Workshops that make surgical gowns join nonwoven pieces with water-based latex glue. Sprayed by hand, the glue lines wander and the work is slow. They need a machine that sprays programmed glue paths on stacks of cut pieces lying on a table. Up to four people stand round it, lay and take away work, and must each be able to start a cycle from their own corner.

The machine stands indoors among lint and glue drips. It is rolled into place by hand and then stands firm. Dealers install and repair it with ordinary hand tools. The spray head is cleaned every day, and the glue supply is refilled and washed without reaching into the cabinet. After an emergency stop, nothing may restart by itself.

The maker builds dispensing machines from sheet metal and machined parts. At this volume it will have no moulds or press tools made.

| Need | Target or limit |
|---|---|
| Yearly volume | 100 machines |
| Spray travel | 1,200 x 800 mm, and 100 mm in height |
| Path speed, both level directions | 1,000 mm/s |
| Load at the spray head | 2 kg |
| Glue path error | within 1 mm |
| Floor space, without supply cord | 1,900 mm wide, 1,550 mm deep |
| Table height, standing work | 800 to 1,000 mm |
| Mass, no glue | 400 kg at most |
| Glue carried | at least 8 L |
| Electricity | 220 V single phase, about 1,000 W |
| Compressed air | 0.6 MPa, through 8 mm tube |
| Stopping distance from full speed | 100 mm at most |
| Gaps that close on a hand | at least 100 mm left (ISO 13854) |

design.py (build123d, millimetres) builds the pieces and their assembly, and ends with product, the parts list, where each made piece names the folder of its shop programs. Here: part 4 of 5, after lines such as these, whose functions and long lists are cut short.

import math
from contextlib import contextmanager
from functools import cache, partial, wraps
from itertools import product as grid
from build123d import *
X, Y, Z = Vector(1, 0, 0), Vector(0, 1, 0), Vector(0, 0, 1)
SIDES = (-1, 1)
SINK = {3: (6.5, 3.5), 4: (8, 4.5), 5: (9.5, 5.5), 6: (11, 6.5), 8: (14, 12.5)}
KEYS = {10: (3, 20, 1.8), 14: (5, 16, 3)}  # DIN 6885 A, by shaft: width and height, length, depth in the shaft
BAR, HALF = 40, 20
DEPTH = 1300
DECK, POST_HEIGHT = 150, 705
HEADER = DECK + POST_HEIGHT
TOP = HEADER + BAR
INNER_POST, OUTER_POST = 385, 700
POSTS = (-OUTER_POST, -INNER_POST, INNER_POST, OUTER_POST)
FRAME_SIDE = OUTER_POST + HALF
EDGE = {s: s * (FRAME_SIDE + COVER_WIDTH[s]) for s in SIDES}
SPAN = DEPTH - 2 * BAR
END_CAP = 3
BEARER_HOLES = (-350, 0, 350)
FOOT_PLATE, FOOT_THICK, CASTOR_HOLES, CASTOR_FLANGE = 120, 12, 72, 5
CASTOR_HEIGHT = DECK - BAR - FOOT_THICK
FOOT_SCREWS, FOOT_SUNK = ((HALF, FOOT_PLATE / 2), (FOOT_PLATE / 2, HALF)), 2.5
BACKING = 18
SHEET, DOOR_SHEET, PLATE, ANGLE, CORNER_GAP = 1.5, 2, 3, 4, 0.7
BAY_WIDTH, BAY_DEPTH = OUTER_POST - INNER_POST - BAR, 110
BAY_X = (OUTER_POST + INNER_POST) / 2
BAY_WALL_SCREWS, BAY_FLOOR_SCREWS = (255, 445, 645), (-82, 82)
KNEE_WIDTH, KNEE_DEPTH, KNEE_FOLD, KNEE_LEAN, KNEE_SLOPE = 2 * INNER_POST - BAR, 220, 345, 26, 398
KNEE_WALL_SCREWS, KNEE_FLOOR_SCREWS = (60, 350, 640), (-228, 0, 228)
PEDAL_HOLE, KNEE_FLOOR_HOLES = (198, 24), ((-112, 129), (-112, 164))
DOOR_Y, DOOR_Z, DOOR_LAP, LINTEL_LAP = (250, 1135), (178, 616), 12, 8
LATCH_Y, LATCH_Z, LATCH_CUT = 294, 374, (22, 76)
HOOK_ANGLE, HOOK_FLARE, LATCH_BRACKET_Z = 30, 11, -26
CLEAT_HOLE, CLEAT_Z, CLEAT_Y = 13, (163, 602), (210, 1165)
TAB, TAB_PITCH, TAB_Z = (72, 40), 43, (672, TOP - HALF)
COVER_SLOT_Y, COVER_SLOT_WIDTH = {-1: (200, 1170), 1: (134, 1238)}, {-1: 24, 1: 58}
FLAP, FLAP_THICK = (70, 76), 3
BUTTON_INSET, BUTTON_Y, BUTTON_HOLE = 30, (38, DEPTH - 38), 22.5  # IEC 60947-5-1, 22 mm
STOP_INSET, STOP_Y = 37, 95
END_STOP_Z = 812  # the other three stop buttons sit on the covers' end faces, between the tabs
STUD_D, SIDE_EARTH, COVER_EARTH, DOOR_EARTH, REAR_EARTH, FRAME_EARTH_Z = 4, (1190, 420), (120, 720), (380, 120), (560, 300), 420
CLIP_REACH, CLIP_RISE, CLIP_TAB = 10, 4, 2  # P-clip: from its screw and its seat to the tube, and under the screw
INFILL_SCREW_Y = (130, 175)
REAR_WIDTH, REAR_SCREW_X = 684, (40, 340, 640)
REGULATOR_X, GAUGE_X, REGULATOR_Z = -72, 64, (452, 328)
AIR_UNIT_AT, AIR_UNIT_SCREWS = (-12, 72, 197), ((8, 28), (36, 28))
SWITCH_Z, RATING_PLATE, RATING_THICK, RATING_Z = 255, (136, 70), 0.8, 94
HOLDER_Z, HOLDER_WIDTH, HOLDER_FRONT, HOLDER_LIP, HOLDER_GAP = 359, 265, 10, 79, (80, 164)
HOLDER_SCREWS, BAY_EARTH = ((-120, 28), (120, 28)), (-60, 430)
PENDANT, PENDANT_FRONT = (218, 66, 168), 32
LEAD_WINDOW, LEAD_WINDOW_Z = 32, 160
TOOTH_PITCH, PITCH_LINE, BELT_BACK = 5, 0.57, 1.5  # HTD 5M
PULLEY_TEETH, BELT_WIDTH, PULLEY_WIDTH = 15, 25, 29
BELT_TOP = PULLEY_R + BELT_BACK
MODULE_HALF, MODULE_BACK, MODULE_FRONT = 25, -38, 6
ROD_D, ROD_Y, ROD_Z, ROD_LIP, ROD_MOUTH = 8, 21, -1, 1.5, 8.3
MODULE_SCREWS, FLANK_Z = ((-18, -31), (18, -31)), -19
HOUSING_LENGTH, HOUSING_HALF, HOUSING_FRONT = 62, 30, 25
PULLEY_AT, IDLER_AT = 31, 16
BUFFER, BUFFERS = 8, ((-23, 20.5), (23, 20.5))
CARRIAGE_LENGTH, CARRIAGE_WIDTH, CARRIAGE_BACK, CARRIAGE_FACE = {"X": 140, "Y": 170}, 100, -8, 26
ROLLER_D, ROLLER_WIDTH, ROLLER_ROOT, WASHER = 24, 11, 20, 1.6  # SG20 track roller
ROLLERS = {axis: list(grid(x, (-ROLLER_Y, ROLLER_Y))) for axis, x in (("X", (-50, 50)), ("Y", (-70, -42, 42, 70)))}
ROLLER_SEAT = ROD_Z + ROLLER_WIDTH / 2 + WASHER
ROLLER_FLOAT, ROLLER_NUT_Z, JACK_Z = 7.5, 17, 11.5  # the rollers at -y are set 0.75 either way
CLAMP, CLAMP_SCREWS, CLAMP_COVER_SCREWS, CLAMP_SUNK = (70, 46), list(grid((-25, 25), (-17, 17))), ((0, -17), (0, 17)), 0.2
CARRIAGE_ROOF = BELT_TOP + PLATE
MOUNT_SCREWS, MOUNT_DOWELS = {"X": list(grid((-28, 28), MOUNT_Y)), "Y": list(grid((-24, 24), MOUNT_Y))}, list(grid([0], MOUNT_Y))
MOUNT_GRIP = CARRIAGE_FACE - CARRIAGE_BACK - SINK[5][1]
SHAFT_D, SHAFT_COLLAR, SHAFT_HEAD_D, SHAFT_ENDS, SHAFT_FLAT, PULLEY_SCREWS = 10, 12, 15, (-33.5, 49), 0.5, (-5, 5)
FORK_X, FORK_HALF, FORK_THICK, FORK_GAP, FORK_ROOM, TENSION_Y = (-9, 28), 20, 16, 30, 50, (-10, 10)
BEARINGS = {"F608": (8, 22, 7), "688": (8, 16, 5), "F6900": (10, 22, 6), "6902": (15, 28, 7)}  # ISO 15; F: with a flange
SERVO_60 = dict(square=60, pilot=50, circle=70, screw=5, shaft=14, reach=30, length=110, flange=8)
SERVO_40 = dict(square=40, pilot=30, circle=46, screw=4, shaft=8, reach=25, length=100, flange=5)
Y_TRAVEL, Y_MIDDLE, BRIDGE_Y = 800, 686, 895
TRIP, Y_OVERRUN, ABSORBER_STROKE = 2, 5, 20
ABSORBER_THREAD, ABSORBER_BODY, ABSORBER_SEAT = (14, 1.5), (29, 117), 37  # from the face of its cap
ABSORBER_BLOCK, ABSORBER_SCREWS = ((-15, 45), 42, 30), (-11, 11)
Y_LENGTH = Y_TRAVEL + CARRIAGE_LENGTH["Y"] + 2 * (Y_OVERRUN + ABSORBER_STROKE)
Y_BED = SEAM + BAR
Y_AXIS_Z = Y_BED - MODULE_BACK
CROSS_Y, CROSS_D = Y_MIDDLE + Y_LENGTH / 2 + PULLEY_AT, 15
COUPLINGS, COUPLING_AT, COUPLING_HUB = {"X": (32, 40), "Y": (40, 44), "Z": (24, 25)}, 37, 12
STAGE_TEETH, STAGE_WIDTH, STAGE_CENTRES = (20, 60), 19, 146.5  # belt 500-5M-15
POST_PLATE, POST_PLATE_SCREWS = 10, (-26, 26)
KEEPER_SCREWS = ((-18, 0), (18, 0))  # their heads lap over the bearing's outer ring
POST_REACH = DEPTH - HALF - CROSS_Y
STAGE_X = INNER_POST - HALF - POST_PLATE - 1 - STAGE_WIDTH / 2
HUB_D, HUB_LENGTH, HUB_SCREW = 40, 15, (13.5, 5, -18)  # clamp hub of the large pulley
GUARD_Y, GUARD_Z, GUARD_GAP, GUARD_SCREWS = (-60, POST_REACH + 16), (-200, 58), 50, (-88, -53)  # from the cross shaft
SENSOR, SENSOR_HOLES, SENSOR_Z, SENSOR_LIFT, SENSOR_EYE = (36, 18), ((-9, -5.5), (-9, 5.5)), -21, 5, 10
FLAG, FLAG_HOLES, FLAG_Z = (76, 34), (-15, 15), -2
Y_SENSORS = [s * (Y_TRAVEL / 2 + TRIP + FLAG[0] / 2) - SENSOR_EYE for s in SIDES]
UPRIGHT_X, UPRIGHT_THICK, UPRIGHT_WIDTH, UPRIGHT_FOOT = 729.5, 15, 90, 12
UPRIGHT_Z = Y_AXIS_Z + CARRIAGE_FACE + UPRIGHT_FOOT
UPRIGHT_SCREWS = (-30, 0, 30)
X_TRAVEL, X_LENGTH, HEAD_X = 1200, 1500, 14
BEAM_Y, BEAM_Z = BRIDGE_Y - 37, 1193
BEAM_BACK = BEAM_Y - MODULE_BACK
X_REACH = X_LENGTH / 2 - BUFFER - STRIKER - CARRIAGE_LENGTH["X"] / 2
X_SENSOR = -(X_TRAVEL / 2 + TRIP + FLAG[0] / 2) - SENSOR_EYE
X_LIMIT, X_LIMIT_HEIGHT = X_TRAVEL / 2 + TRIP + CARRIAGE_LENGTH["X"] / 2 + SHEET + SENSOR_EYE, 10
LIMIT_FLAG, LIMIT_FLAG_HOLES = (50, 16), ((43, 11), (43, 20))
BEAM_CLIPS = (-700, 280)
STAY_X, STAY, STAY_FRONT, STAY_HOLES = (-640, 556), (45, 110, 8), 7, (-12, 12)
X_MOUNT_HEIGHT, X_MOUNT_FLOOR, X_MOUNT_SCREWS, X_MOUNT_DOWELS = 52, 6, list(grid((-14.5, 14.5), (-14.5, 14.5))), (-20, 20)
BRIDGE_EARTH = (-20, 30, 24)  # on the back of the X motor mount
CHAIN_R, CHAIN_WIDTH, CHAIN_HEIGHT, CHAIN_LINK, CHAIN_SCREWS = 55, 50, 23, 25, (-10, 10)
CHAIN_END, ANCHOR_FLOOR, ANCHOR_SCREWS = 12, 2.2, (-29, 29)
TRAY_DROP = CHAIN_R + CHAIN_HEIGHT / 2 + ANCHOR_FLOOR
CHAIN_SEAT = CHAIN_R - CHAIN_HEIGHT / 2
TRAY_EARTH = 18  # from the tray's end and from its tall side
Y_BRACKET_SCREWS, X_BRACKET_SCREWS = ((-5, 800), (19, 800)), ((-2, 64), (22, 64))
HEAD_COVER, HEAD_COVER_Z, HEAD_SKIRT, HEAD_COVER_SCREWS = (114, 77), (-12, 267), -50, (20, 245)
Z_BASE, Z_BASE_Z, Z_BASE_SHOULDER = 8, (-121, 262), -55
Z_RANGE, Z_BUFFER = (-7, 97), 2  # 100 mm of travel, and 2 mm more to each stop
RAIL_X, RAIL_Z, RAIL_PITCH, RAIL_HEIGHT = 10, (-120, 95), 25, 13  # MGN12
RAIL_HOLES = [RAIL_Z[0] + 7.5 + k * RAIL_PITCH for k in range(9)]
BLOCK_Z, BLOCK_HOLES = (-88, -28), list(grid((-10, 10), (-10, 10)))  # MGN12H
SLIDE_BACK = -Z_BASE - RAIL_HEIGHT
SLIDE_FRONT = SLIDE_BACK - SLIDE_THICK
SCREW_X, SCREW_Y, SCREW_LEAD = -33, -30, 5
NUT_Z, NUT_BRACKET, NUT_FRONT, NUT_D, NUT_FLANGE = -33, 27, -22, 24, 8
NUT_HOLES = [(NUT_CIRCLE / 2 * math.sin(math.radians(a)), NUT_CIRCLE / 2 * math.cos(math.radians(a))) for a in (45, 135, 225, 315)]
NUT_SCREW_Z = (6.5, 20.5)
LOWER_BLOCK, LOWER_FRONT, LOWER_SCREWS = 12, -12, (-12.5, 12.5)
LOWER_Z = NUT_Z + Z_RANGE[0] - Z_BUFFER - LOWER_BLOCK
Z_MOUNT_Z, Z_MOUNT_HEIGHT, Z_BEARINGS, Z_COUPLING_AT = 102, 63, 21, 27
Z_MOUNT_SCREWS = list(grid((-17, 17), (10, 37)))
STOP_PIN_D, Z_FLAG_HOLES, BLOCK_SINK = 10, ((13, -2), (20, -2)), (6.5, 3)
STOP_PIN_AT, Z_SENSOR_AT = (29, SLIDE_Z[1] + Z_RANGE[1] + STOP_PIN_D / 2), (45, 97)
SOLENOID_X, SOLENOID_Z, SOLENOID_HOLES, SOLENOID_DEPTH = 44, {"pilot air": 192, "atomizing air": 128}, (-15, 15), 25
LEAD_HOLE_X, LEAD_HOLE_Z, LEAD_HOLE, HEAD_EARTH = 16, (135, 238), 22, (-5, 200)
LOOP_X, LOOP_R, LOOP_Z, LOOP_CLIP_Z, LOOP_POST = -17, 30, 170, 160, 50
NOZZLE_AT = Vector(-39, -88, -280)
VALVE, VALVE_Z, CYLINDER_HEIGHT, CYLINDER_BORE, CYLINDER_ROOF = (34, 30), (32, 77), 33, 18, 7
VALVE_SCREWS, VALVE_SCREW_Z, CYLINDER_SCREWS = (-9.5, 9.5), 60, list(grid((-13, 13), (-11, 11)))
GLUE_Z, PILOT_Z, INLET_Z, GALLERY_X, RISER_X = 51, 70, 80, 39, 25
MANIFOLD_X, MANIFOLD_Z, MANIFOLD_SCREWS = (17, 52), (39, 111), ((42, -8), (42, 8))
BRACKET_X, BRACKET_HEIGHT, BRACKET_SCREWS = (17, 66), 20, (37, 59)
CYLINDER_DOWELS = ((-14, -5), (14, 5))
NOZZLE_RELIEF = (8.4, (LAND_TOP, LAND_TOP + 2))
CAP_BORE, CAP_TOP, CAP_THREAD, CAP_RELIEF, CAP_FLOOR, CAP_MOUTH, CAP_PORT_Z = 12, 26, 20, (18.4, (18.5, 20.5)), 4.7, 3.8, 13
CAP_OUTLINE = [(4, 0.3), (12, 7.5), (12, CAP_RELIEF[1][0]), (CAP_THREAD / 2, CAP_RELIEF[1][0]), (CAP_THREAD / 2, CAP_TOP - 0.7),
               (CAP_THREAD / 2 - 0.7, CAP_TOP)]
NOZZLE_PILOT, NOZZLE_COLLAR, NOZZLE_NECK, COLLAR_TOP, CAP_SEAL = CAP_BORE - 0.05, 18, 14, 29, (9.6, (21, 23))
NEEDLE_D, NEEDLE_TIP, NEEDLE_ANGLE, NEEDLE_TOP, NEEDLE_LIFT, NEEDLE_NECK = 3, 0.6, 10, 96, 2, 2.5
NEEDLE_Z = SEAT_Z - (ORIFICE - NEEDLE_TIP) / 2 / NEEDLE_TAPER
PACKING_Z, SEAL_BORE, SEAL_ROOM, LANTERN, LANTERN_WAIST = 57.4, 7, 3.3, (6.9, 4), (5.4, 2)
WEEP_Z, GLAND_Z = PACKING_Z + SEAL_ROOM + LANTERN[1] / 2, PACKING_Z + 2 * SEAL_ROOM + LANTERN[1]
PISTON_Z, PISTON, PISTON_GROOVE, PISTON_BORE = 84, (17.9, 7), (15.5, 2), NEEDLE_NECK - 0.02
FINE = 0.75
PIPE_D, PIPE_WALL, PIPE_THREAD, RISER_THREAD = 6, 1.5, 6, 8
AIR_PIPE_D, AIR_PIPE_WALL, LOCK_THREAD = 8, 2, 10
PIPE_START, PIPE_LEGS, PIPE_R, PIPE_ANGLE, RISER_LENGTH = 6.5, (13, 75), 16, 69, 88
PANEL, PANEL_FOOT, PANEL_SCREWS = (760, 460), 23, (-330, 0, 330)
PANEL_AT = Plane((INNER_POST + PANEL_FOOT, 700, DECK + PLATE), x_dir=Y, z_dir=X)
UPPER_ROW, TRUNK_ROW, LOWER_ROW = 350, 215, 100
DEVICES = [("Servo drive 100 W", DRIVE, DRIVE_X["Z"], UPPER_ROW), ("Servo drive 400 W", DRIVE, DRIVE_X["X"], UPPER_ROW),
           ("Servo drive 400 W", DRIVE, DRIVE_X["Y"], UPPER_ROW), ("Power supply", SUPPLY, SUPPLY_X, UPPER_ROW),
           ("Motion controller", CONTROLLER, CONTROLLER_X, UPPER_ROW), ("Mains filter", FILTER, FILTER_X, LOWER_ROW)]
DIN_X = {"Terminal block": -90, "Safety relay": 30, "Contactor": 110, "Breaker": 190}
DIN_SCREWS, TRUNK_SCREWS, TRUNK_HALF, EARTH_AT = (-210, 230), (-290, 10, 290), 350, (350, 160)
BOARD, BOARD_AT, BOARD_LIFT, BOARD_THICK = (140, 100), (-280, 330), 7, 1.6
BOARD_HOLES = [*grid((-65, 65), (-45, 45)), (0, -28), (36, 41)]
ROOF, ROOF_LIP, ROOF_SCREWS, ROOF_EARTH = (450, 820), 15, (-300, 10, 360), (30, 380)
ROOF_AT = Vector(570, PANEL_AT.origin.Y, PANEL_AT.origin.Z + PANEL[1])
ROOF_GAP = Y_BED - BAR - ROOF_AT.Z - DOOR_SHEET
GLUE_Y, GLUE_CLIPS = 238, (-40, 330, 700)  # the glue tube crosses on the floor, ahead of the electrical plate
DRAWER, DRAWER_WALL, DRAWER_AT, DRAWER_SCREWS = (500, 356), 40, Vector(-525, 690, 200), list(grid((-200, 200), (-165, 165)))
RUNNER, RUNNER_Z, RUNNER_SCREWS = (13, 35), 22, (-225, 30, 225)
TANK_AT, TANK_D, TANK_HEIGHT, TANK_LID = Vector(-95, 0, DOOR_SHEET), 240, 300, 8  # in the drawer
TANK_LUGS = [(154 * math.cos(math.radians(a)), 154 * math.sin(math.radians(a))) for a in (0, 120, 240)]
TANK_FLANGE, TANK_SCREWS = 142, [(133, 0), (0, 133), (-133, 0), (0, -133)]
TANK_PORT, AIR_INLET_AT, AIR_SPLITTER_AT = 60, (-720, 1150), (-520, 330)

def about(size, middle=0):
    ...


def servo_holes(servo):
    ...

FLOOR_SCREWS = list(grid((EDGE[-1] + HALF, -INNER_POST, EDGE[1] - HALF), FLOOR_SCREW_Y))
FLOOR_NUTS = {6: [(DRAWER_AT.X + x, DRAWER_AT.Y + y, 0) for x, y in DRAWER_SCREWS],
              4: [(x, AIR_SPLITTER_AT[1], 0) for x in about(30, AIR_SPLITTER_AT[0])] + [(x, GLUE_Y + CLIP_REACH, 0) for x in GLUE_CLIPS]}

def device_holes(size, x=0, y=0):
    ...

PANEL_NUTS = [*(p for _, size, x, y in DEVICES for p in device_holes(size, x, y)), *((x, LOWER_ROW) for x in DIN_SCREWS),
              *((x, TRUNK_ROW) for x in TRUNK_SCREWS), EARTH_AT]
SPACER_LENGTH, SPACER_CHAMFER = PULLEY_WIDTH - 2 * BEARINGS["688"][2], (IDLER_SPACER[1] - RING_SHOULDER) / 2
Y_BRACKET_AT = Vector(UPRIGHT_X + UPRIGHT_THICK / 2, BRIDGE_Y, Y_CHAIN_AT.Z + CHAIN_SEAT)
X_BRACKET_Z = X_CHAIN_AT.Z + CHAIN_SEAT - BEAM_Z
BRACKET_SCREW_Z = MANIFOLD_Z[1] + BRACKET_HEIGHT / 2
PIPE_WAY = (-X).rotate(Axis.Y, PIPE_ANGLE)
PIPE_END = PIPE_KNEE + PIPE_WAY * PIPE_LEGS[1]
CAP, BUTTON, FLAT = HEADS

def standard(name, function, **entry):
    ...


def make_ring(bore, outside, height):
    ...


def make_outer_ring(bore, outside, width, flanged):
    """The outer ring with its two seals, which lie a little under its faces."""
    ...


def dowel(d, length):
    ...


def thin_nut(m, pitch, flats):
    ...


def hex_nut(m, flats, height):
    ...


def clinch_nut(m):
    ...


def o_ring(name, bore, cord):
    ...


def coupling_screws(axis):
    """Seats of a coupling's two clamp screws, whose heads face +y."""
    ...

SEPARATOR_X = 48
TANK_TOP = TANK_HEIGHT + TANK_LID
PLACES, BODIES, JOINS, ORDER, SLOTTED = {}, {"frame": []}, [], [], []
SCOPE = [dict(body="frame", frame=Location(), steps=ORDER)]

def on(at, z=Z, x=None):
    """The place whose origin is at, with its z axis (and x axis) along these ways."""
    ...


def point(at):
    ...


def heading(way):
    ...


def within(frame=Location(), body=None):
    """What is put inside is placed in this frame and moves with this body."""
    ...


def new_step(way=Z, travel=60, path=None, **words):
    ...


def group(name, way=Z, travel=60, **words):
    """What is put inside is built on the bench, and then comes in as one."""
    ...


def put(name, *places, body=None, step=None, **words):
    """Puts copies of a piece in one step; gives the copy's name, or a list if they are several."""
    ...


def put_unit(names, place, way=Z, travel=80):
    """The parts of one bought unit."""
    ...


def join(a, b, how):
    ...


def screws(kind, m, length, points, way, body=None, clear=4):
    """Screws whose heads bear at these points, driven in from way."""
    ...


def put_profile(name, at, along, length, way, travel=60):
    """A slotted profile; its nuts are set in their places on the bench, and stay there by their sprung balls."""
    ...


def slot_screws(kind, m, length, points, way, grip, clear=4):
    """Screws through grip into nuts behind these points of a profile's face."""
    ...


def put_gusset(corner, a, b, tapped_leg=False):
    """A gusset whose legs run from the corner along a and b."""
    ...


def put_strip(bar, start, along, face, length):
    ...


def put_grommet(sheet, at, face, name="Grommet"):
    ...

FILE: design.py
def put_bearing(size, at, inward, seat, inner_body, outer_body=None, travel=20, way=None):
    """Presses a bearing into the mouth of its seat, or from way onto its shaft; gives its inner ring."""
    bore, outside, width = BEARINGS[size]
    race, step = bore + 0.32 * (outside - bore), new_step(-inward if way is None else way, travel)
    flanged = size.startswith("F")
    entry = dict(bought=f"flanged ball bearing {size}ZZ", material="steel", finish="steel") if flanged else dict(bought=f"BEARING {size}")
    outer = standard(f"Bearing {size} outer", partial(make_outer_ring, race + 0.1, outside, width, flanged), **entry)
    inner = standard(f"Bearing {size} inner", partial(make_ring, bore, race, width), **entry)
    join(put(outer, on(at, inward), step=step, body=outer_body), seat, "press")
    return put(inner, on(at, inward), step=step, body=inner_body)


def put_servo(label, servo, rotor_body, **words):
    """A motor whose flange is z = 0."""
    step = new_step(Z, 50, **words)
    parts = put(f"{label} stator", step=step), put(f"{label} rotor", step=step, body=rotor_body)
    screws(CAP, servo["screw"], 4 * servo["screw"] - 4, [(x, y, servo["flange"]) for x, y in servo_holes(servo)], Z)
    return list(parts)


def put_switch(at, face, along, lift=SENSOR_LIFT, name="Proximity switch", height=SENSOR[1]):
    """A switch whose nose points along; its lead leaves the other end."""
    with within(on(at, face, along)):
        if lift:
            put("Switch spacer", travel=30)
        put(name, Pos(0, 0, lift), travel=30)
        screws(CAP, 3, lift + height + 2, [(x, y, lift + height - 4) for x, y in SENSOR_HOLES], Z)


def put_clips(points, face, along, body=None):
    """P-clips on screws at these points; the tube runs along, on the screws' right."""
    put("Tube clip", *[on(p, face, along) for p in points], way=face, travel=20, body=body)
    screws(BUTTON, 4, 8, [Vector(p) + face * CLIP_TAB for p in points], face, body)


LUGS = {}  # what is earthed: the last two points of its wire


def put_lug(label):
    put("Earth lug", travel=15)
    LUGS[label] = [point((0, 14, 24)), point((0, 14, 4))]


def put_earth_stud(sheet, place, t, label=None):
    """A stud that is flush with the sheet's far face; with a label it takes a lug and a nut."""
    with within(place):
        join(put("Earth stud", Pos(0, 0, -t), way=-Z, travel=15), sheet, "press")
        if label:
            put_lug(label)
            put(hex_nut(4, 7, 3.2), Pos(0, 0, 1), travel=15)


def put_clinch_nuts(sheet, m, points, way):
    step = new_step(way, 20)
    for p in points:
        join(put(clinch_nut(m), on(p, way), step=step), sheet, "press")


HINGES, COUPLES, STOPS, MOTORS = [], [], [], {}
DEGREES_PER_MM = 360 / (PULLEY_TEETH * TOOTH_PITCH)


def hinge(body, at, axis):
    HINGES.append({"name": body, "type": "hinge", "on": SCOPE[-1]["body"], "moves": body, "at": point(at), "axis": heading(axis)})


def put_buffers(axis):
    """The two buffers of an end housing; Y has shock absorbers instead."""
    return put("Buffer", *[on((0, y, z), -X) for y, z in BUFFERS], way=-X) if axis == "X" else []


def put_module(label, axis, length, offset, rider, shaft_body, out=1):
    """A belt module with its carriage at offset; the drive shaft stands out toward out times y."""
    end, idler_body = length / 2, f"{label} idler"
    profile = put_profile(f"{axis} profile", (0, 0, 0), X, length, Z)
    for s in SIDES:  # each rod is laid into its open seat, and the lips are then swaged over it
        join(put(f"{axis} rod", Pos(0, s * ROD_Y, ROD_Z), way=Y * s, travel=20), profile, "crimp")
    with within(Pos(offset, 0, 0), rider), group(f"{label} carriage", X, length):
        carriage = put("Carriage" if axis == "X" else "Y carriage")
        for pin in put(dowel(5, 16), *[Pos(x, y, CARRIAGE_FACE - 10) for x, y in MOUNT_DOWELS]):
            join(pin, carriage, "press")
        put("Roller washer", *[on((x, y, ROLLER_SEAT), -Z) for x, y in ROLLERS[axis]], way=-Z)
        put("Track roller", *[Pos(x, y, ROD_Z) for x, y in ROLLERS[axis]], way=-Z)
        fixed, floating = ([(x, y) for x, y in ROLLERS[axis] if y * s < 0] for s in SIDES)
        put(hex_nut(6, 10, 5.2), *[on((x, y, ROLLER_NUT_Z), Z, Y) for x, y in floating])
        for length, axles in ((25, fixed), (30, floating)):
            screws(BUTTON, 6, length, [(x, y, ROD_Z - ROLLER_WIDTH / 2) for x, y in axles], -Z)
        put("Roller jack", *[on((x, -CARRIAGE_WIDTH / 2, JACK_Z), -Y) for x, _ in floating], way=-Y)
        if out > 0:
            put("Switch flag", Pos(0, CARRIAGE_WIDTH / 2, FLAG_Z), way=Y)
            screws(BUTTON, 3, 6, [(x, CARRIAGE_WIDTH / 2 + SHEET, FLAG_Z) for x in FLAG_HOLES], Y)
    with within(Pos(end, 0, 0)), group(f"{label} drive end", X):
        housing = put("Drive housing")
        buffers = put_buffers(axis)
        with within(on((PULLEY_AT, 0, 0), Y * out, -X)):
            rings = [put_bearing("F6900", (0, 0, -HOUSING_HALF), Z, housing, shaft_body)]
            pulley = put("Drive pulley", way=X, body=shaft_body)
            with group(f"{label} drive shaft", Z, 70):
                shaft = put("Drive shaft", body=shaft_body)
                rings.append(put_bearing("F6900", (0, 0, HOUSING_HALF), -Z, housing, shaft_body, travel=70, way=-Z))
                put("Shaft key", Rot(0, 0, 90), way=Y, travel=15, body=shaft_body)
            put("Set screw", *[on((SHAFT_D / 2 - SHAFT_FLAT + 4, 0, z), X) for z in PULLEY_SCREWS], way=X, travel=40, body=shaft_body)
            put("Shaft clip", Pos(0, 0, -HOUSING_HALF - 1.05), way=-X, travel=20, body=shaft_body)
        for ring in rings:
            join(ring, shaft, "press")
    with within(Pos(-end, 0, 0) * Rot(0, 0, 180)), group(f"{label} idler end", X):
        put("Idler housing")
        buffers = put_buffers(axis)[::-1] + buffers
        with within(Pos(IDLER_AT, 0, 0)), group(f"{label} fork", -X):
            fork = put("Idler fork")
            with group(f"{label} idler wheel", -X, 40):
                idler = put("Idler", on((0, 0, 0), Y), body=idler_body)
                rings = [put_bearing("688", (0, -PULLEY_WIDTH / 2, 0), Y, idler, None, idler_body)]
                put("Idler spacer", on((0, -SPACER_LENGTH / 2, 0), Y), way=Y, travel=30)
                rings.append(put_bearing("688", (0, PULLEY_WIDTH / 2, 0), -Y, idler, None, idler_body))
            put("Idler shim", *[on((0, s * PULLEY_WIDTH / 2, 0), Y * s) for s in SIDES], way=-X, travel=30)
            pin = put(dowel(8, 2 * FORK_HALF), on((0, -FORK_HALF, 0), Y), way=Y)
            for other in (fork, *rings):
                join(pin, other, "press")
            hinge(idler_body, (0, 0, 0), -Y)
        screws(CAP, 5, 20, [(HOUSING_LENGTH - SINK[5][1], y, 0) for y in TENSION_Y], X)
        put("Fork lock screw", on((IDLER_AT + FORK_X[1] + 16, 0, 0), X), way=X)
    for s in SIDES:
        screws(CAP, 6, 70, [(s * (end + HOUSING_LENGTH - SINK[6][1]), y, z) for y, z in MODULE_SCREWS], X * s)
    belt = put(f"{axis} belt", on((-end - IDLER_AT, 0, 0), Y, X), in_place="threaded")
    # With the fork slack, both ends are laid into the clamp from above on the open rail and covered; the closed clamp then slides under the carriage
    with within(Pos(offset, 0, 0), rider), group(f"{label} belt clamp", -X, CARRIAGE_LENGTH[axis]):
        clamp = put("Belt clamp")
        put("Clamp cover", Pos(0, 0, BELT_TOP))
        screws(FLAT, 3, 8, [(x, y, CARRIAGE_ROOF - CLAMP_SUNK) for x, y in CLAMP_COVER_SCREWS], Z)
    screws(CAP, 4, 14, [(offset + x, y, CARRIAGE_FACE - SINK[4][1]) for x, y in CLAMP_SCREWS], Z, rider)
    COUPLES.append({"follows": idler_body, "drive": shaft_body, "between": [idler, pulley], "belt": belt})
    if out > 0:
        hinge(shaft_body, (end + PULLEY_AT, 0, 0), Y)
        COUPLES.insert(0, {"follows": shaft_body, "drive": axis, "ratio": DEGREES_PER_MM, "between": [pulley, clamp], "belt": belt})
    return shaft, buffers


ENDS = ((HALF, Y), (DEPTH - HALF, -Y))  # the front and the rear plane of posts, and the way inward from each
BASE_Z, TOP_Z = DECK - HALF, TOP - HALF


def build_frame():
    base = [put_profile("Base rail", (0, HALF, BASE_Z), X, EDGE[1] - EDGE[-1], Z)]
    sills = {s: put_profile("Side rail", (EDGE[s] - s * HALF, DEPTH / 2, BASE_Z), Y, SPAN, Z) for s in SIDES}
    for s in SIDES:
        put_profile("Side rail", (s * INNER_POST, DEPTH / 2, BASE_Z), Y, SPAN, Z)
    base.append(put_profile("Base rail", (0, DEPTH - HALF, BASE_Z), X, EDGE[1] - EDGE[-1], Y))
    posts = {(x, y): put_profile("Post", (x, y, DECK), Z, POST_HEIGHT, Z) for (y, _), x in grid(ENDS, POSTS)}
    screws(CAP, 8, 45, [(x, y, DECK - BAR + SINK[8][1]) for x, y in posts], -Z)
    for (rail, (y, inward)), s in grid(zip(base, ENDS), SIDES):
        for x in (EDGE[s] - s * BAR, s * (INNER_POST - HALF)):
            put_gusset(Vector(x, y, BASE_Z) + inward * HALF, X * -s, inward)
        join(put("End cap", on((EDGE[s] - s * END_CAP, y, BASE_Z), X * s, Y), way=X * s, travel=20), rail, "press")
        corner = Vector(EDGE[s], y, CASTOR_HEIGHT) - inward * HALF
        with within(on(corner, Z, X * -s if s * inward.Y < 0 else inward)):
            put("Foot plate", way=-Z)
            slot_screws(FLAT, 8, 20, [(u, v, FOOT_THICK) for u, v in FOOT_SCREWS], -Z, FOOT_THICK - FOOT_SUNK)
        with within(on(corner + (inward - X * s) * (FOOT_PLATE / 2) - Z * CASTOR_HEIGHT, Z, Y)):
            put_unit(["Castor fork", "Castor wheel", "Foot stem", "Foot pad"], Location(), -Z)
            screws(CAP, 8, 16, list(grid(*[about(CASTOR_HOLES)] * 2, [CASTOR_HEIGHT - CASTOR_FLANGE])), -Z)
    tops = [put_profile("Top rail", (0, y, TOP_Z), X, 2 * FRAME_SIDE, Z) for y, _ in ENDS]
    screws(CAP, 8, 45, [(x, y, TOP - SINK[8][1]) for x, y in posts], Z)
    for x, a in ((OUTER_POST - HALF, -1), (INNER_POST + HALF, 1), (INNER_POST - HALF, -1)):
        for s, (z, b) in grid(SIDES, ((DECK, Z), (HEADER, -Z))):
            put_gusset((s * x, HALF, z), X * s * a, b)
    put_cross_members("Side rail", OUTER_POST, TOP)
    put_absorbers()
    put_cross_members("Bearer", OUTER_POST, Y_BED)
    put_cross_members("Bearer", INNER_POST, TOP - BACKING)
    put_strip(base[0], (EDGE[-1] + END_CAP, 0, BASE_Z), X, -Y, EDGE[1] - EDGE[-1] - 2 * END_CAP)
    put_strip(tops[0], (-REAR_WIDTH, 0, TOP_Z), X, -Y, 2 * REAR_WIDTH)
    for s in SIDES:
        put_strip(sills[s], (EDGE[s], BAR, BASE_Z), Y, X * s, SPAN)
        put_strip(posts[s * INNER_POST, HALF], (s * INNER_POST, 0, DECK), Z, -Y, POST_HEIGHT)
        for low, high in ((DECK, TAB_Z[0] - TAB[1] / 2 - 1), (TAB_Z[0] + TAB[1] / 2 + 1, HEADER - 1)):
            put_strip(posts[s * OUTER_POST, HALF], (s * OUTER_POST, 0, low), Z, -Y, high - low)


def put_cross_members(name, x, top):
    """A member from a front to a rear post on each side, on a gusset at each end."""
    for s in SIDES:
        put_profile(name, (s * x, DEPTH / 2, top - HALF), Y, SPAN, X * s)
        for y, inward in ENDS:
            put_gusset(Vector(s * x, y, top - BAR) + inward * HALF, inward, -Z)


def put_absorbers():
    _, length, height = ABSORBER_BLOCK
    for s, (end, at) in grid(SIDES, zip(SIDES, Y_RANGE)):
        face = BRIDGE_Y + at + end * UPRIGHT_WIDTH / 2
        seat = Vector(s * OUTER_POST, face + end * (ABSORBER_SEAT + length / 2), HEADER)
        with group(f"absorber {len(PLACES.get('Shock absorber', [])) + 1}", -Z):
            put("Absorber block", on(seat, Z, X * s))
            with within(on((s * UPRIGHT_X, face, HEADER - height / 2), Y * end, X)):
                absorber = put("Shock absorber", way=-Z, travel=90)
                put("Absorber nut", on((0, 0, ABSORBER_SEAT), -Z), way=-Z)
        slot_screws(CAP, 8, 40, [seat + Y * y for y in ABSORBER_SCREWS], -Z, height)
        if s > 0:
            STOPS.append({"joint": "Y", "at": at, "between": ["Right upright-1", absorber]})


def put_recess(name, x, width, wall_screws, floor_screws):
    with within(Pos(x, 0, DECK)):
        panel = put(name, way=Y, travel=120)
        for s in SIDES:
            slot_screws(BUTTON, 5, 12, [(s * width / 2, HALF, z) for z in wall_screws], X * -s, SHEET)
        slot_screws(BUTTON, 5, 12, [(u, HALF, 0) for u in floor_screws], Z, SHEET)
    return panel


def build_front():
    knee = put_recess("Knee panel", 0, KNEE_WIDTH, KNEE_WALL_SCREWS, KNEE_FLOOR_SCREWS)
    air = put_recess("Air bay", -BAY_X, BAY_WIDTH, BAY_WALL_SCREWS, BAY_FLOOR_SCREWS)
    control = put_recess("Control bay", BAY_X, BAY_WIDTH, BAY_WALL_SCREWS, BAY_FLOOR_SCREWS)
    put_grommet(knee, (KNEE_WIDTH / 2 - SHEET, PEDAL_HOLE[0], DECK + PEDAL_HOLE[1]), -X)
    with within(Pos(-BAY_X, 0, DECK)):
        for z in REGULATOR_Z:
            with within(on((REGULATOR_X, BAY_DEPTH, z), -Y, X)):
                put("Panel regulator", way=-Z, travel=70)
                put("Regulator nut")
            with within(on((GAUGE_X, BAY_DEPTH, z), -Y, X)):
                case, dial, hand = put_unit(["Gauge case", "Gauge dial", "Gauge hand"], Location())["put"]
                JOINS.extend([[dial, case, "crimp"], [hand, dial, "press"]])
                put("Gauge nut", on((0, 0, -SHEET), -Z), way=-Z)
        for s in SIDES:
            put_grommet(air, (s * (BAY_WIDTH / 2 - SHEET), *AIR_UNIT_AT[1:]), X * -s)
        with within(Pos(AIR_UNIT_AT)):
            step = put_unit([f"Air unit {part}" for part in ("body", "knob", "dial", "bowl", "drain", "slide")], Location(), -Y, 130)
            for part in ("bowl", "drain"):
                put(f"Air unit {part}", Pos(SEPARATOR_X, 0, 0), step=step)
            screws(BUTTON, 5, 8, [(x, BAY_DEPTH + SHEET - AIR_UNIT_AT[1], z) for x, z in AIR_UNIT_SCREWS], Y)
    with within(Pos(BAY_X, 0, DECK)):
        with within(on((0, BAY_DEPTH, SWITCH_Z), -Y, X)):
            put_unit(["Switch knob", "Switch face"], Location())
            put("Main switch", way=-Z)
        with within(on((BAY_EARTH[0], BAY_DEPTH + SHEET, BAY_EARTH[1]), Y, X)):
            screws(BUTTON, 4, 8, [(0, 0, -SHEET)], -Z)
            put("Earth lug")
            put(hex_nut(4, 7, 3.2), Pos(0, 0, 1))
        join(put("Rating plate", Pos(0, BAY_DEPTH, RATING_Z), way=-Y), control, "glue")
        put_grommet(control, (0, BAY_DEPTH, HOLDER_Z + SHEET + LEAD_WINDOW_Z), -Y, "Wide grommet")
        with within(Pos(0, 0, HOLDER_Z)):
            with group("holder", -Y, 130):
                holder = put("Pendant holder")
                put_clinch_nuts(holder, 5, [(x, BAY_DEPTH - SHEET, z) for x, z in HOLDER_SCREWS], -Y)
            screws(BUTTON, 5, 8, [(x, BAY_DEPTH + SHEET, z) for x, z in HOLDER_SCREWS], Y)


def put_drawer():
    floor, side = DECK + PLATE - DRAWER_AT.Z, DRAWER[1] / 2
    with within(Pos(DRAWER_AT)):
        with group("drawer base", path=[Z * 10, -X * 600]):
            put("Drawer base", Pos(0, 0, floor))
            for s in SIDES:
                put_unit(["Runner channel", "Runner bar"], on((0, s * side, RUNNER_Z), Z * s, X))
                screws(BUTTON, 4, 6, [(x, s * (side + RUNNER[0] + DOOR_SHEET), RUNNER_Z) for x in RUNNER_SCREWS], Y * s)
        screws(BUTTON, 6, 12, [(x, y, floor + DOOR_SHEET) for x, y in DRAWER_SCREWS], Z)
        with group("tank drawer"):
            put_clinch_nuts(put("Tank drawer"), 6, [(TANK_AT.X + x, y, 0) for x, y in TANK_LUGS], -Z)
        for s in SIDES:
            screws(BUTTON, 4, 8, [(x, s * (side - DOOR_SHEET), RUNNER_Z) for x in RUNNER_SCREWS], Y * -s)


def build_inside():
    # Floor, tank and electrical plate
    floor = DECK + PLATE
    with within(Pos(0, 0, DECK)), group("floor", path=[Z * 10, X * 1700]):
        sheet = put("Floor")
        for m, points in FLOOR_NUTS.items():
            put_clinch_nuts(sheet, m, points, -Z)
    slot_screws(BUTTON, 6, 12, [(x, y, DECK) for x, y in FLOOR_SCREWS], Z, PLATE)
    put("Floor infill", *[on((0, 0, DECK + PLATE / 2), Z * s, X * s) for s in SIDES], path=[Z * 8, Y * 250])
    slot_screws(BUTTON, 6, 12, list(grid((-INNER_POST, INNER_POST), INFILL_SCREW_Y, [DECK])), Z, PLATE, 620)
    put("Air inlet", on((*AIR_INLET_AT, DECK), -Z), way=-Z, travel=30)
    put(thin_nut(16, 1.5, 24), Pos(*AIR_INLET_AT, floor))
    put("Air splitter", Pos(*AIR_SPLITTER_AT, floor))
    screws(CAP, 4, 30, [(x, AIR_SPLITTER_AT[1], floor + 22) for x in about(30, AIR_SPLITTER_AT[0])], Z)
    put_clips([(x, GLUE_Y + CLIP_REACH, floor) for x in GLUE_CLIPS], Z, X)
    put_drawer()
    with within(Pos(DRAWER_AT + TANK_AT)):
        with group("tank", path=[Z * (DRAWER_WALL + 5), -X * 500]):
            put("Tank vessel")
            put(o_ring("Tank seal", TANK_D, 4), Pos(0, 0, TANK_HEIGHT - 1.5))
            put("Tank lid", travel=TANK_HEIGHT)
            put("Tank screw", *[Pos(x, y, TANK_TOP) for x, y in TANK_SCREWS])
        screws(CAP, 6, 12, [(x, y, 4) for x, y in TANK_LUGS], Z)
    with within(PANEL_AT.location):
        with group("electrical plate", Z, 500):
            plate = put("Electrical plate")
            put_clinch_nuts(plate, 4, [(x, y, -PLATE) for x, y in PANEL_NUTS], -Z)
            with within(Pos(*BOARD_AT, 0)):
                standoff = standard("Standoff", partial(make_ring, 3, 4.2, PLATE + BOARD_LIFT), bought="STANDOFF M3x10")
                for post in put(standoff, *[Pos(x, y, -PLATE) for x, y in BOARD_HOLES], way=-Z):
                    join(post, plate, "press")
                put("Interface board", Pos(0, 0, BOARD_LIFT))
                screws(BUTTON, 3, 6, [(x, y, BOARD_LIFT + BOARD_THICK) for x, y in BOARD_HOLES], Z)
            put("DIN rail", Pos(0, LOWER_ROW, 0))
            screws(BUTTON, 4, 6, [(x, LOWER_ROW, 1) for x in DIN_SCREWS], Z)
            for name, x in DIN_X.items():
                join(put(name, Pos(x, LOWER_ROW, 0), way=X, travel=450), "DIN rail-1", "clamp")
            put("Earth lug", Pos(*EARTH_AT, 0))
            screws(BUTTON, 4, 6, [(*EARTH_AT, 1)], Z)
            for name, size, x, y in DEVICES:
                put(name, Pos(x, y, 0))
                screws(BUTTON, 4, 8, [(u, v, 3) for u, v in device_holes(size, x, y)], Z)
            put("Trunking", Pos(0, TRUNK_ROW, 0))
            screws(BUTTON, 4, 8, [(x, TRUNK_ROW, 2) for x in TRUNK_SCREWS], Z)
        slot_screws(CAP, 8, 16, [(x, -PLATE, -PANEL_FOOT) for x in PANEL_SCREWS], Y, 2 * PLATE, PANEL[1])
    with within(on((OUTER_POST, DEPTH - BAR, FRAME_EARTH_Z), -Y, -Z)):
        put(standard("Earth washer", partial(make_ring, 4.3, 12, 1), bought="serrated contact washer 4.3 x 12 x 1", material="steel", finish="zinc steel"))
        with within(Pos(0, 0, 1)):
            put_lug("frame")
        slot_screws(BUTTON, 4, 12, [(0, 0, 0)], Z, 2)


def put_roof():
    # It lies on the electrical plate's flanges and hangs from the right Y module's bearer
    hangers = [Vector(OUTER_POST, ROOF_AT.Y + y, Y_BED - BAR) for y in ROOF_SCREWS]
    with within(Pos(ROOF_AT)), group("drip roof", path=[Z * 12, X * 500]):
        put_earth_stud(put("Drip roof"), on((*ROOF_EARTH, 0), -Z, X), DOOR_SHEET, "roof")
    put("Roof spacer", *[on(p, -Z) for p in hangers], path=[-X * 120, Z * 320])
    slot_screws(CAP, 5, 45, hangers, -Z, ROOF_GAP + DOOR_SHEET)


Y_RANGE = [Y_MIDDLE - BRIDGE_Y + s * (Y_TRAVEL / 2 + Y_OVERRUN) for s in SIDES]
X_RANGE = [s * X_REACH - HEAD_X for s in SIDES]
Y_MOTOR_AT = on((INNER_POST - HALF, CROSS_Y, Y_AXIS_Z - STAGE_CENTRES), X, Z)
X_MOTOR_AT = Pos(X_LENGTH / 2 + PULLEY_AT, BEAM_Y, BEAM_Z + HOUSING_HALF + X_MOUNT_HEIGHT)
Z_MOTOR_AT = Pos(SCREW_X, SCREW_Y, Z_MOUNT_Z + Z_MOUNT_HEIGHT) * Rot(0, 0, -90)

def build_y_axis():
    # Both Y modules with their cross shaft and motor
    face = INNER_POST - HALF
    plates = {s: on((s * face, CROSS_Y, Y_AXIS_Z), X * -s, Y) for s in SIDES}
    hubs = {s: on((s * (OUTER_POST - COUPLING_AT), CROSS_Y, Y_AXIS_Z), X * -s, Y * -s) for s in SIDES}
    couplings = {}
    with group("cross shaft", path=[-Y * 140, Z * 30, X * 1500]):
        with within(Pos(0, CROSS_Y, Y_AXIS_Z), "cross shaft"):
            cross = put("Cross shaft")
            with within(on((STAGE_X, 0, 0), X, Z)):
                wheel = put("Shaft pulley", travel=340)
                screws(CAP, 5, 16, [HUB_SCREW], Y)
            join(wheel, cross, "clamp")
        for s in SIDES:
            with within(plates[s]), group(f"shaft bearing {s + 2}", -Z, 310):
                join(put_bearing("6902", (0, 0, 0), Z, put("Shaft plate"), "cross shaft"), cross, "press")
                screws(BUTTON, 5, 8, [(x, y, 0) for x, y in KEEPER_SCREWS], -Z)
            couplings[s] = put("Y coupling", hubs[s], way=X * s, body="cross shaft")
    for s, label in zip(SIDES, ("left Y", "right Y")):
        with within(plates[s]):
            slot_screws(CAP, 8, 20, [(POST_REACH, y, 0) for y in POST_PLATE_SCREWS], Z, POST_PLATE)
        with within(on((s * OUTER_POST, Y_MIDDLE, Y_AXIS_Z), Z, Y)), group(f"{label} module", Y * -s, 120):
            shaft, _ = put_module(label, "Y", Y_LENGTH, BRIDGE_Y - Y_MIDDLE, "bridge", "cross shaft", s)
            for x in Y_SENSORS * (s > 0):
                put_switch((x, MODULE_HALF, SENSOR_Z), Y, X)
        slot_screws(CAP, 8, 50, [(s * OUTER_POST, DEPTH / 2 + y, Y_BED) for y in BEARER_HOLES], -Z, BAR)
        with within(hubs[s], "cross shaft"):
            screws(CAP, 4, 12, coupling_screws("Y"), Y)
        join(couplings[s], shaft, "clamp")
        join(couplings[s], cross, "clamp")
    with within(Pos(0, 0, -STAGE_CENTRES) * plates[1]):
        put("Y motor plate")
        slot_screws(CAP, 8, 20, [(POST_REACH, y, 0) for y in POST_PLATE_SCREWS], Z, POST_PLATE)
    with within(Y_MOTOR_AT):
        MOTORS["Y"] = put_servo("Servo", SERVO_60, "Y rotor", path=[Z * 90, -Y * 160])
        hinge("Y rotor", (0, 0, 0), -Z)
        with within(on((0, 0, STAGE_X - face), Z, -X), "Y rotor"):
            key, _, depth = KEYS[SERVO_60["shaft"]]
            put("Motor key", way=X, travel=15)
            pinion = put("Motor pulley", way=-Z, travel=30)
            put("Set screw", on((SERVO_60["shaft"] / 2 - depth + key + 4, 0, 0), X), way=X, travel=20)
        # Endless: it goes through the gap at the right coupling and over the loosened shaft plate; laid in place here
        belt = put("Stage belt", Pos(0, 0, STAGE_X - face), in_place="threaded")
    with within(Pos(face, CROSS_Y, Y_AXIS_Z)):
        put("Guard spacer", *[on((0, POST_REACH, z), -X) for z in GUARD_SCREWS], way=-X)
        put("Stage guard", Pos(-GUARD_GAP, 0, 0), path=[-X * 55, -Y * 130])
        slot_screws(CAP, 5, 60, [(0, POST_REACH, z) for z in GUARD_SCREWS], -X, GUARD_GAP + SHEET)
    COUPLES.append({"follows": "Y rotor", "drive": "cross shaft", "between": [pinion, wheel], "belt": belt})


def put_chain(axis, place, ends, wall, slot_z, tray_screws, runs, rider, side):
    """Tray and chain; the chain comes in from side, over its bracket."""
    with within(place):
        with group(f"{axis} chain", side, 90):
            tray = put(f"{axis} chain tray", Pos(0, 0, -TRAY_DROP))
            put_earth_stud(tray, on((ends[1] - TRAY_EARTH, TRAY_EARTH - wall, -TRAY_DROP), Z, -Y), SHEET, f"{axis} tray")
            put(f"{axis} chain", step=put_unit([f"{axis} chain anchor"], Location()), body=rider)
            screws(BUTTON, 4, 10, [(runs[1] - CHAIN_END, y, -TRAY_DROP - SHEET) for y in ANCHOR_SCREWS], -Z)
        slot_screws(BUTTON, 5, 12, [(x, -wall, slot_z) for x in tray_screws], Y, SHEET)
        screws(BUTTON, 4, 8, [(runs[0] - CHAIN_END, y, CHAIN_SEAT + 3) for y in CHAIN_SCREWS], Z, rider)


def build_bridge():
    for s, name in zip(SIDES, ("Left upright", "Right upright")):
        foot = on((s * OUTER_POST, BRIDGE_Y, UPRIGHT_Z - UPRIGHT_FOOT), Z, Y * -s)
        with group(name.lower(), path=[Z * 15, X * s * 150]):
            put(name, Pos(s * UPRIGHT_X, BRIDGE_Y, UPRIGHT_Z))
            with within(foot):
                put("Upright foot", way=-Z)
                screws(CAP, 6, 20, [(x, UPRIGHT_X - OUTER_POST, SINK[6][1]) for x in UPRIGHT_SCREWS], -Z)
        with within(foot):
            screws(CAP, 5, 35, [(x, y, -MOUNT_GRIP) for x, y in MOUNT_SCREWS["Y"]], -Z, clear=110)
    with within(on((0, BEAM_Y, BEAM_Z), -Y, X)), group("X module", Y, 90):
        shaft, buffers = put_module("X", "X", X_LENGTH, HEAD_X, "carriage", "X rotor")
        for s, at, buffer in zip(SIDES, X_RANGE, buffers[::2]):
            with within(Pos(HEAD_X + s * CARRIAGE_LENGTH["X"] / 2, 0, 0), "carriage"):
                strikers = put("Striker", *[on((0, y, z), X * s, Y) for y, z in BUFFERS], way=X * s)
                STOPS.append({"joint": "X", "at": at, "between": [strikers[0], buffer]})
                if s > 0:
                    put("Limit flag", way=X)
                    screws(BUTTON, 3, 6, [(SHEET, y, z) for y, z in LIMIT_FLAG_HOLES], X)
        put_switch((X_SENSOR, MODULE_HALF, SENSOR_Z), Y, X)
        put_switch((X_LIMIT, MODULE_HALF, SENSOR_Z), Y, -X, 0, "Flat switch", X_LIMIT_HEIGHT)
        put_clips([(x, MODULE_HALF, FLANK_Z) for x in BEAM_CLIPS], Y, -X)
        put("Tray stay", *[on((x, -MODULE_HALF, FLANK_Z), Y, X) for x in STAY_X], way=-Y)
        screws(BUTTON, 4, 16, [(x + u, -MODULE_HALF - STAY[2], FLANK_Z) for x in STAY_X for u in STAY_HOLES], -Y)
    for s in SIDES:
        put_gusset((s * (UPRIGHT_X - UPRIGHT_THICK / 2), BEAM_BACK, BEAM_Z), X * -s, Y, tapped_leg=True)
    with within(X_MOTOR_AT * Pos(0, 0, -X_MOUNT_HEIGHT)):
        for pin in put(dowel(4, 10), *[Pos(x, 0, -6) for x in X_MOUNT_DOWELS]):
            join(pin, f"Drive housing-{len(PLACES['Drive housing'])}", "press")
        put("X motor mount")
        screws(BUTTON, 4, 12, [(x, y, X_MOUNT_FLOOR) for x, y in X_MOUNT_SCREWS], Z)
        with within(on(BRIDGE_EARTH, Y, X)):
            put_lug("bridge")
            screws(BUTTON, 4, 6, [(0, 0, 1)], Z)
        hub = Pos(0, 0, COUPLING_AT - HOUSING_HALF)
        coupling = put("X coupling", hub, body="X rotor")
        with within(Pos(0, 0, X_MOUNT_HEIGHT)):
            MOTORS["X"] = put_servo("Servo", SERVO_60, "X rotor")
        with within(hub, "X rotor"):
            screws(CAP, 4, 12, coupling_screws("X"), Y)
    join(coupling, shaft, "clamp")
    join(coupling, MOTORS["X"][1], "clamp")
    put("Y chain bracket", Pos(Y_BRACKET_AT), way=X)
    screws(BUTTON, 5, 12, [(Y_BRACKET_AT.X + ANGLE, BRIDGE_Y + y, z) for y, z in Y_BRACKET_SCREWS], X)


def build_z_axis():
    # The lift; it comes off the X carriage whole, by four screws from behind. The cover hides it
    base = put("Z base")
    with within(Pos(RAIL_X, -Z_BASE, 0)):
        put("Z rail", way=-Y)
        screws(CAP, 3, 10, [(0, -3.5, z) for z in RAIL_HOLES], -Y)
        put("Z rail block", *[Pos(0, 0, z) for z in BLOCK_Z], way=-Z, travel=130, body="slide")
    pin = put(dowel(STOP_PIN_D, 28), on((STOP_PIN_AT[0], 0, STOP_PIN_AT[1]), -Y), way=-Y)
    join(pin, base, "press")
    with within(Pos(RAIL_X, SLIDE_FRONT, 0), "slide"):
        slide = put("Z slide", way=-Y)
        screws(CAP, 3, 8, [(x, BLOCK_SINK[1], middle + z) for middle in BLOCK_Z for x, z in BLOCK_HOLES], -Y)
        put("Z flag", way=-Y)
        screws(BUTTON, 3, 6, [(x, -SHEET, z) for x, z in Z_FLAG_HOLES], -Y)
    with within(Pos(SCREW_X, SCREW_Y, 0)):
        with group("ball screw", -Y, 80):
            step = new_step()
            screw, nut = put("Ball screw", step=step, body="Z rotor"), put("Ball nut", Pos(0, 0, NUT_Z), step=step, body="slide")
            put("Nut bracket", Pos(0, 0, NUT_Z), way=-Z, body="slide")
            screws(BUTTON, 4, 16, [(x, y, NUT_Z + NUT_BRACKET + NUT_FLANGE) for x, y in NUT_HOLES], Z, "slide")
            with within(Pos(0, 0, Z_MOUNT_Z)), group("fixed bearings", Z):
                mount = put("Z motor mount")
                for z, inward in ((0, Z), (Z_BEARINGS, -Z)):
                    join(put_bearing("F608", (0, 0, z), inward, mount, "Z rotor", travel=60), screw, "press")
            put("Bearing lock nut", Pos(0, 0, Z_MOUNT_Z + Z_BEARINGS), body="Z rotor")
            with within(Pos(0, 0, LOWER_Z)), group("free bearing", -Z):
                lower = put("Z lower block")
                join(put_bearing("688", (0, 0, LOWER_BLOCK - 1), -Z, lower, "Z rotor"), screw, "press")
                buffer = put("Z buffer", Pos(0, 0, LOWER_BLOCK))
                join(buffer, lower, "glue")
        screws(CAP, 4, 16, [(x, -SCREW_Y, Z_MOUNT_Z + z) for x, z in Z_MOUNT_SCREWS], Y)
        screws(CAP, 4, 40, [(x, LOWER_FRONT, LOWER_Z + LOWER_BLOCK / 2) for x in LOWER_SCREWS], -Y)
        screws(CAP, 5, 30, [(RAIL_X - SCREW_X, NUT_FRONT, NUT_Z + z) for z in NUT_SCREW_Z], -Y, "slide")
        hinge("Z rotor", (0, 0, Z_MOUNT_Z), Z)
    hub = on((SCREW_X, SCREW_Y, Z_MOUNT_Z + Z_COUPLING_AT), Z, -X)
    coupling = put("Z coupling", hub, body="Z rotor")
    with within(Z_MOTOR_AT):
        MOTORS["Z"] = put_servo("Z servo", SERVO_40, "Z rotor")
    with within(hub, "Z rotor"):
        screws(CAP, 3, 10, coupling_screws("Z"), Y)
    JOINS.extend([[coupling, screw, "clamp"], [coupling, MOTORS["Z"][1], "clamp"]])
    COUPLES.append({"follows": "Z rotor", "drive": "Z", "ratio": -360 / SCREW_LEAD, "between": [screw, nut], "unit": True})
    STOPS.extend([{"joint": "Z", "at": Z_RANGE[0], "between": [nut, buffer]}, {"joint": "Z", "at": Z_RANGE[1], "between": [slide, pin]}])
    put_switch((Z_SENSOR_AT[0], -Z_BASE, Z_SENSOR_AT[1]), -Y, -Z, 0)
    with within(on((HEAD_EARTH[0], 0, HEAD_EARTH[1]), Y, X)):
        put("Earth lug")
        screws(BUTTON, 4, 6, [(0, 0, 1)], Z)
    for z, turn in zip(SOLENOID_Z.values(), (0, 180)):
        with within(Pos(SOLENOID_X, 0, z) * Rot(0, turn, 0)):
            put_unit(["Solenoid valve", "Solenoid coil"], Location(), Y)
            screws(CAP, 3, 30, [(0, SOLENOID_DEPTH, u) for u in SOLENOID_HOLES], Y)
    put("X chain bracket", Pos(0, 0, X_BRACKET_Z), way=Y)
    screws(BUTTON, 5, 10, [(x, ANGLE, z) for x, z in X_BRACKET_SCREWS], Y)
    post = Vector(LOOP_X + LOOP_R + CLIP_REACH, -Z_BASE, LOOP_CLIP_Z)
    put("Clip post", on(post, -Y), way=-Y)
    put_clips([post - Y * LOOP_POST], -Y, -Z)
    put_clips([(LOOP_X - LOOP_R + CLIP_REACH, SCREW_Y + NUT_FRONT, NUT_Z + NUT_BRACKET / 2)], -Y, -Z, "slide")


REGULATOR_AT = on(Vector(-PIPE_START, 0, CAP_PORT_Z) + PIPE_END, PIPE_WAY, Y.cross(PIPE_WAY))
RISER_AT = Vector(RISER_X, 0, MANIFOLD_Z[1] - PIPE_THREAD)


def build_valve():
    roof = VALVE_Z[1] + CYLINDER_HEIGHT
    with group("spray valve", -Y, 80):
        put("Manifold")
        put("Gallery plug", on((GALLERY_X, 0, MANIFOLD_Z[0]), -Z), way=-Z)
        put("Cleaning plug", on((MANIFOLD_X[1], 0, GLUE_Z), X), way=X)
        put("Glue fitting", on((MANIFOLD_X[1], 0, INLET_Z), X), way=X)
        put(o_ring("Port seal", 5, 1.5), *[on((MANIFOLD_X[0] + 0.6, 0, z), X) for z in (GLUE_Z, PILOT_Z)], way=-X)
        with group("needle valve", -X):
            body = put("Valve body")
            for pin in put(dowel(3, 8), *[Pos(x, y, VALVE_Z[1] - 5) for x, y in CYLINDER_DOWELS]):
                join(pin, body, "press")
            with group("nozzle", -Z):
                put("Nozzle")
                put("Union ring")
                put(o_ring("Nozzle seal", 8, 1.5), Pos(0, 0, sum(NOZZLE_RELIEF[1]) / 2))
                put(o_ring("Cap seal", 9, 1.5), Pos(0, 0, sum(CAP_SEAL[1]) / 2), way=-Z)
            put(o_ring("Needle seal", 3, 2.5), Pos(0, 0, PACKING_Z + SEAL_ROOM / 2))
            put("Lantern ring", Pos(0, 0, PACKING_Z + SEAL_ROOM))
            put("Needle seal", Pos(0, 0, GLAND_Z - SEAL_ROOM / 2))
            put("Packing gland", Pos(0, 0, GLAND_Z))
            with within(body="needle"), group("needle", Z, 100):
                join(put("Needle", Pos(0, 0, NEEDLE_Z)), put("Piston", Pos(0, 0, PISTON_Z)), "press")
                put(o_ring("Piston seal", 15, 1.5), Pos(0, 0, PISTON_Z + PISTON[1] / 2))
            put("Needle spring", Pos(0, 0, PISTON_Z + PISTON[1]))
            put(o_ring("Cylinder seal", 20, 1.5), Pos(0, 0, VALVE_Z[1] + 0.6))
            put("Valve cylinder", Pos(0, 0, VALVE_Z[1]))
            screws(CAP, 3, 40, [(x, y, roof) for x, y in CYLINDER_SCREWS], Z)
            with group("stroke screw", Z, 20):
                put("Stroke screw", Pos(0, 0, NEEDLE_TOP + NEEDLE_LIFT))
                put(thin_nut(6, FINE, 10), Pos(0, 0, roof), way=-Z)
        screws(CAP, 4, 40, [(-VALVE[0] / 2, y, VALVE_SCREW_Z) for y in VALVE_SCREWS], -X)
        put("Valve bracket")
        screws(CAP, 5, 25, [(x, y, MANIFOLD_Z[1] + BRACKET_HEIGHT - SINK[5][1]) for x, y in MANIFOLD_SCREWS], Z)
        put("Pilot riser", Pos(RISER_AT))
        put("Pilot fitting", Pos(RISER_AT + Z * RISER_LENGTH))
        with group("air cap", -Z):
            cap = put("Air cap")
            with group("air pipe", -X):
                # Bonded in its thread with retaining compound, good for 12 N m; a 30 N knock on the regulator gives 3 N m
                join(put("Air pipe", Pos(-PIPE_START, 0, CAP_PORT_Z)), cap, "glue")
                put(thin_nut(AIR_PIPE_D, 1, 13), on((-CAP_OUTLINE[1][0], 0, CAP_PORT_Z), -X, Y), way=X)
            put_unit(["Head regulator", "Head regulator knob", "Head gauge"], REGULATOR_AT, PIPE_WAY)
    # Low heads, which pass over the Z rail as the slide lifts
    screws(BUTTON, 5, 16, [(x, SLIDE_BACK - NOZZLE_AT.Y, BRACKET_SCREW_Z) for x in BRACKET_SCREWS], Y)


# The two unused plugs that dangle beside the head: where each lead ends, and which way it points
SPARE_PLUGS = ((Vector(46, -14, -92), Vector(3, 0, -1).normalized()), (Vector(122, -14, -94), Vector(-1, 0, -2).normalized()))


def close_head():
    put("Head cover", way=-Y, travel=90)
    for s in SIDES:
        screws(BUTTON, 3, 8, [(s * HEAD_COVER[0] / 2, -Z_BASE / 2, z) for z in HEAD_COVER_SCREWS], X * s)
    put("Spare plug", *[on(at, way) for at, way in SPARE_PLUGS], way=-Y)


def build_table():
    backing = put("Table backing", Pos(0, DEPTH / 2, TOP - BACKING), path=[Z * 30, -Y * DEPTH])
    screws(CAP, 8, 55, list(grid((-INNER_POST, INNER_POST), [DEPTH / 2 + y for y in BEARER_HOLES], [TOP - BACKING - BAR])), -Z)
    join(put("Table skin", Pos(0, DEPTH / 2, TOP), path=[Z * 10, -Y * DEPTH]), backing, "glue")


def close_side(s):
    name, out = "Left" if s < 0 else "Right", X * s
    cleats = [on((s * FRAME_SIDE, y + inward.Y * (SHEET - HALF), z), out, inward) for (y, inward), z in grid(ENDS, CLEAT_Z)]
    cleats += [on((EDGE[s] - s * SHEET, y, DECK), Z, -out) for y in CLEAT_Y]
    for cleat in cleats:
        with within(cleat):
            put("Panel cleat", travel=30)
            slot_screws(BUTTON, 5, 12, [(HALF - SHEET, 0, 0)], Z, ANGLE)
    if s > 0:
        with group("right side panel", out, 120):
            put_earth_stud(put("Right side panel", Pos(EDGE[s], 0, DECK)), on((EDGE[s] - SHEET, *SIDE_EARTH), -X, Y), SHEET, "side panel")
    else:
        put("Left side panel", Pos(EDGE[s], 0, DECK), way=out, travel=120)
    for cleat in cleats:
        with within(cleat):
            screws(BUTTON, 4, 6, [(-SHEET, 0, CLEAT_HOLE)], -X)
    with group(f"{name.lower()} cover", out, 120):
        cover = put(f"{name} Y cover", Pos(EDGE[s], 0, TOP))
        for y, inward in ENDS:
            put_clinch_nuts(cover, 6, [(s * (OUTER_POST + TAB_PITCH), y + inward.Y * (SHEET - HALF), z) for z in TAB_Z], inward)
        for y in BUTTON_Y:
            with within(Pos(EDGE[s] - s * BUTTON_INSET, y, TOP)):
                put_unit(["Start button", "Start button cap"], Location())
                put("Button nut", on((0, 0, -SHEET), -Z), way=-Z)
        if s > 0:
            put_earth_stud(cover, on((EDGE[s] - SHEET, *COVER_EARTH), -X, Y), SHEET, "cover")
            join(put("Slot flap", Pos(FRAME_SIDE + 0.5, COVER_SLOT_Y[-1][1], TOP - SHEET - FLAP_THICK), way=-Z), cover, "glue")
        stops = [on((s * (OUTER_POST + TAB_PITCH), y - inward.Y * HALF, END_STOP_Z), -inward, Z.cross(-inward))
                 for y, inward in ENDS if s < 0 or y > HALF]
        for place in stops + [Pos(EDGE[s] - STOP_INSET, STOP_Y, TOP)] * (s > 0):
            with within(place):
                put("Stop guard")
                put("Stop button", Pos(0, 0, 2), travel=100)
                put("Button nut", on((0, 0, -SHEET), -Z), way=-Z)
    for (y, inward), z in grid(ENDS, TAB_Z):
        with within(on((s * OUTER_POST, y - inward.Y * HALF, z), -inward, out)):
            put("Cover tab", Pos(TAB_PITCH / 2, 0, 0))
            slot_screws(BUTTON, 6, 12, [(0, 0, 0)], Z, PLATE)
            screws(BUTTON, 6, 12, [(TAB_PITCH, 0, PLATE)], Z)
    with within(on((EDGE[s], sum(DOOR_Y) / 2, DOOR_Z[0]), Z, out)):
        with group(f"{name.lower()} door", path=[Z * 13, X * 40]):
            door = put("Door")
            join(door, put("Door hook", Pos(0, 0, DOOR_LAP + SHEET / math.tan(math.radians(HOOK_ANGLE))), way=-X), "weld")  # spot welds
            put_earth_stud(door, on((0, *DOOR_EARTH), -X, Y), DOOR_SHEET, "door" if s > 0 else None)
            latches = [Vector(0, u * LATCH_Y, LATCH_Z) for u in SIDES]
            put("Door latch", *map(Pos, latches), way=X)
            put("Latch bracket", *map(Pos, latches), way=-X)
            screws(BUTTON, 4, 8, [p + (-16, 0, LATCH_BRACKET_Z) for p in latches], -X)
        # The tongues go on with the latches and turn a quarter to free the door; they are put last and stay shut here
        inside = 160 if s > 0 else 450
        put("Latch tongue", *map(Pos, latches), path=[-X * 12, -Z * 10, -X * inside])
        screws(BUTTON, 5, 10, [p - X * 17 for p in latches], -X, clear=inside)


PENDANT_AT = Vector(BAY_X, PENDANT_FRONT, DECK + HOLDER_Z + SHEET)
PEDAL_AT = Vector(56, 77, DECK + SHEET)
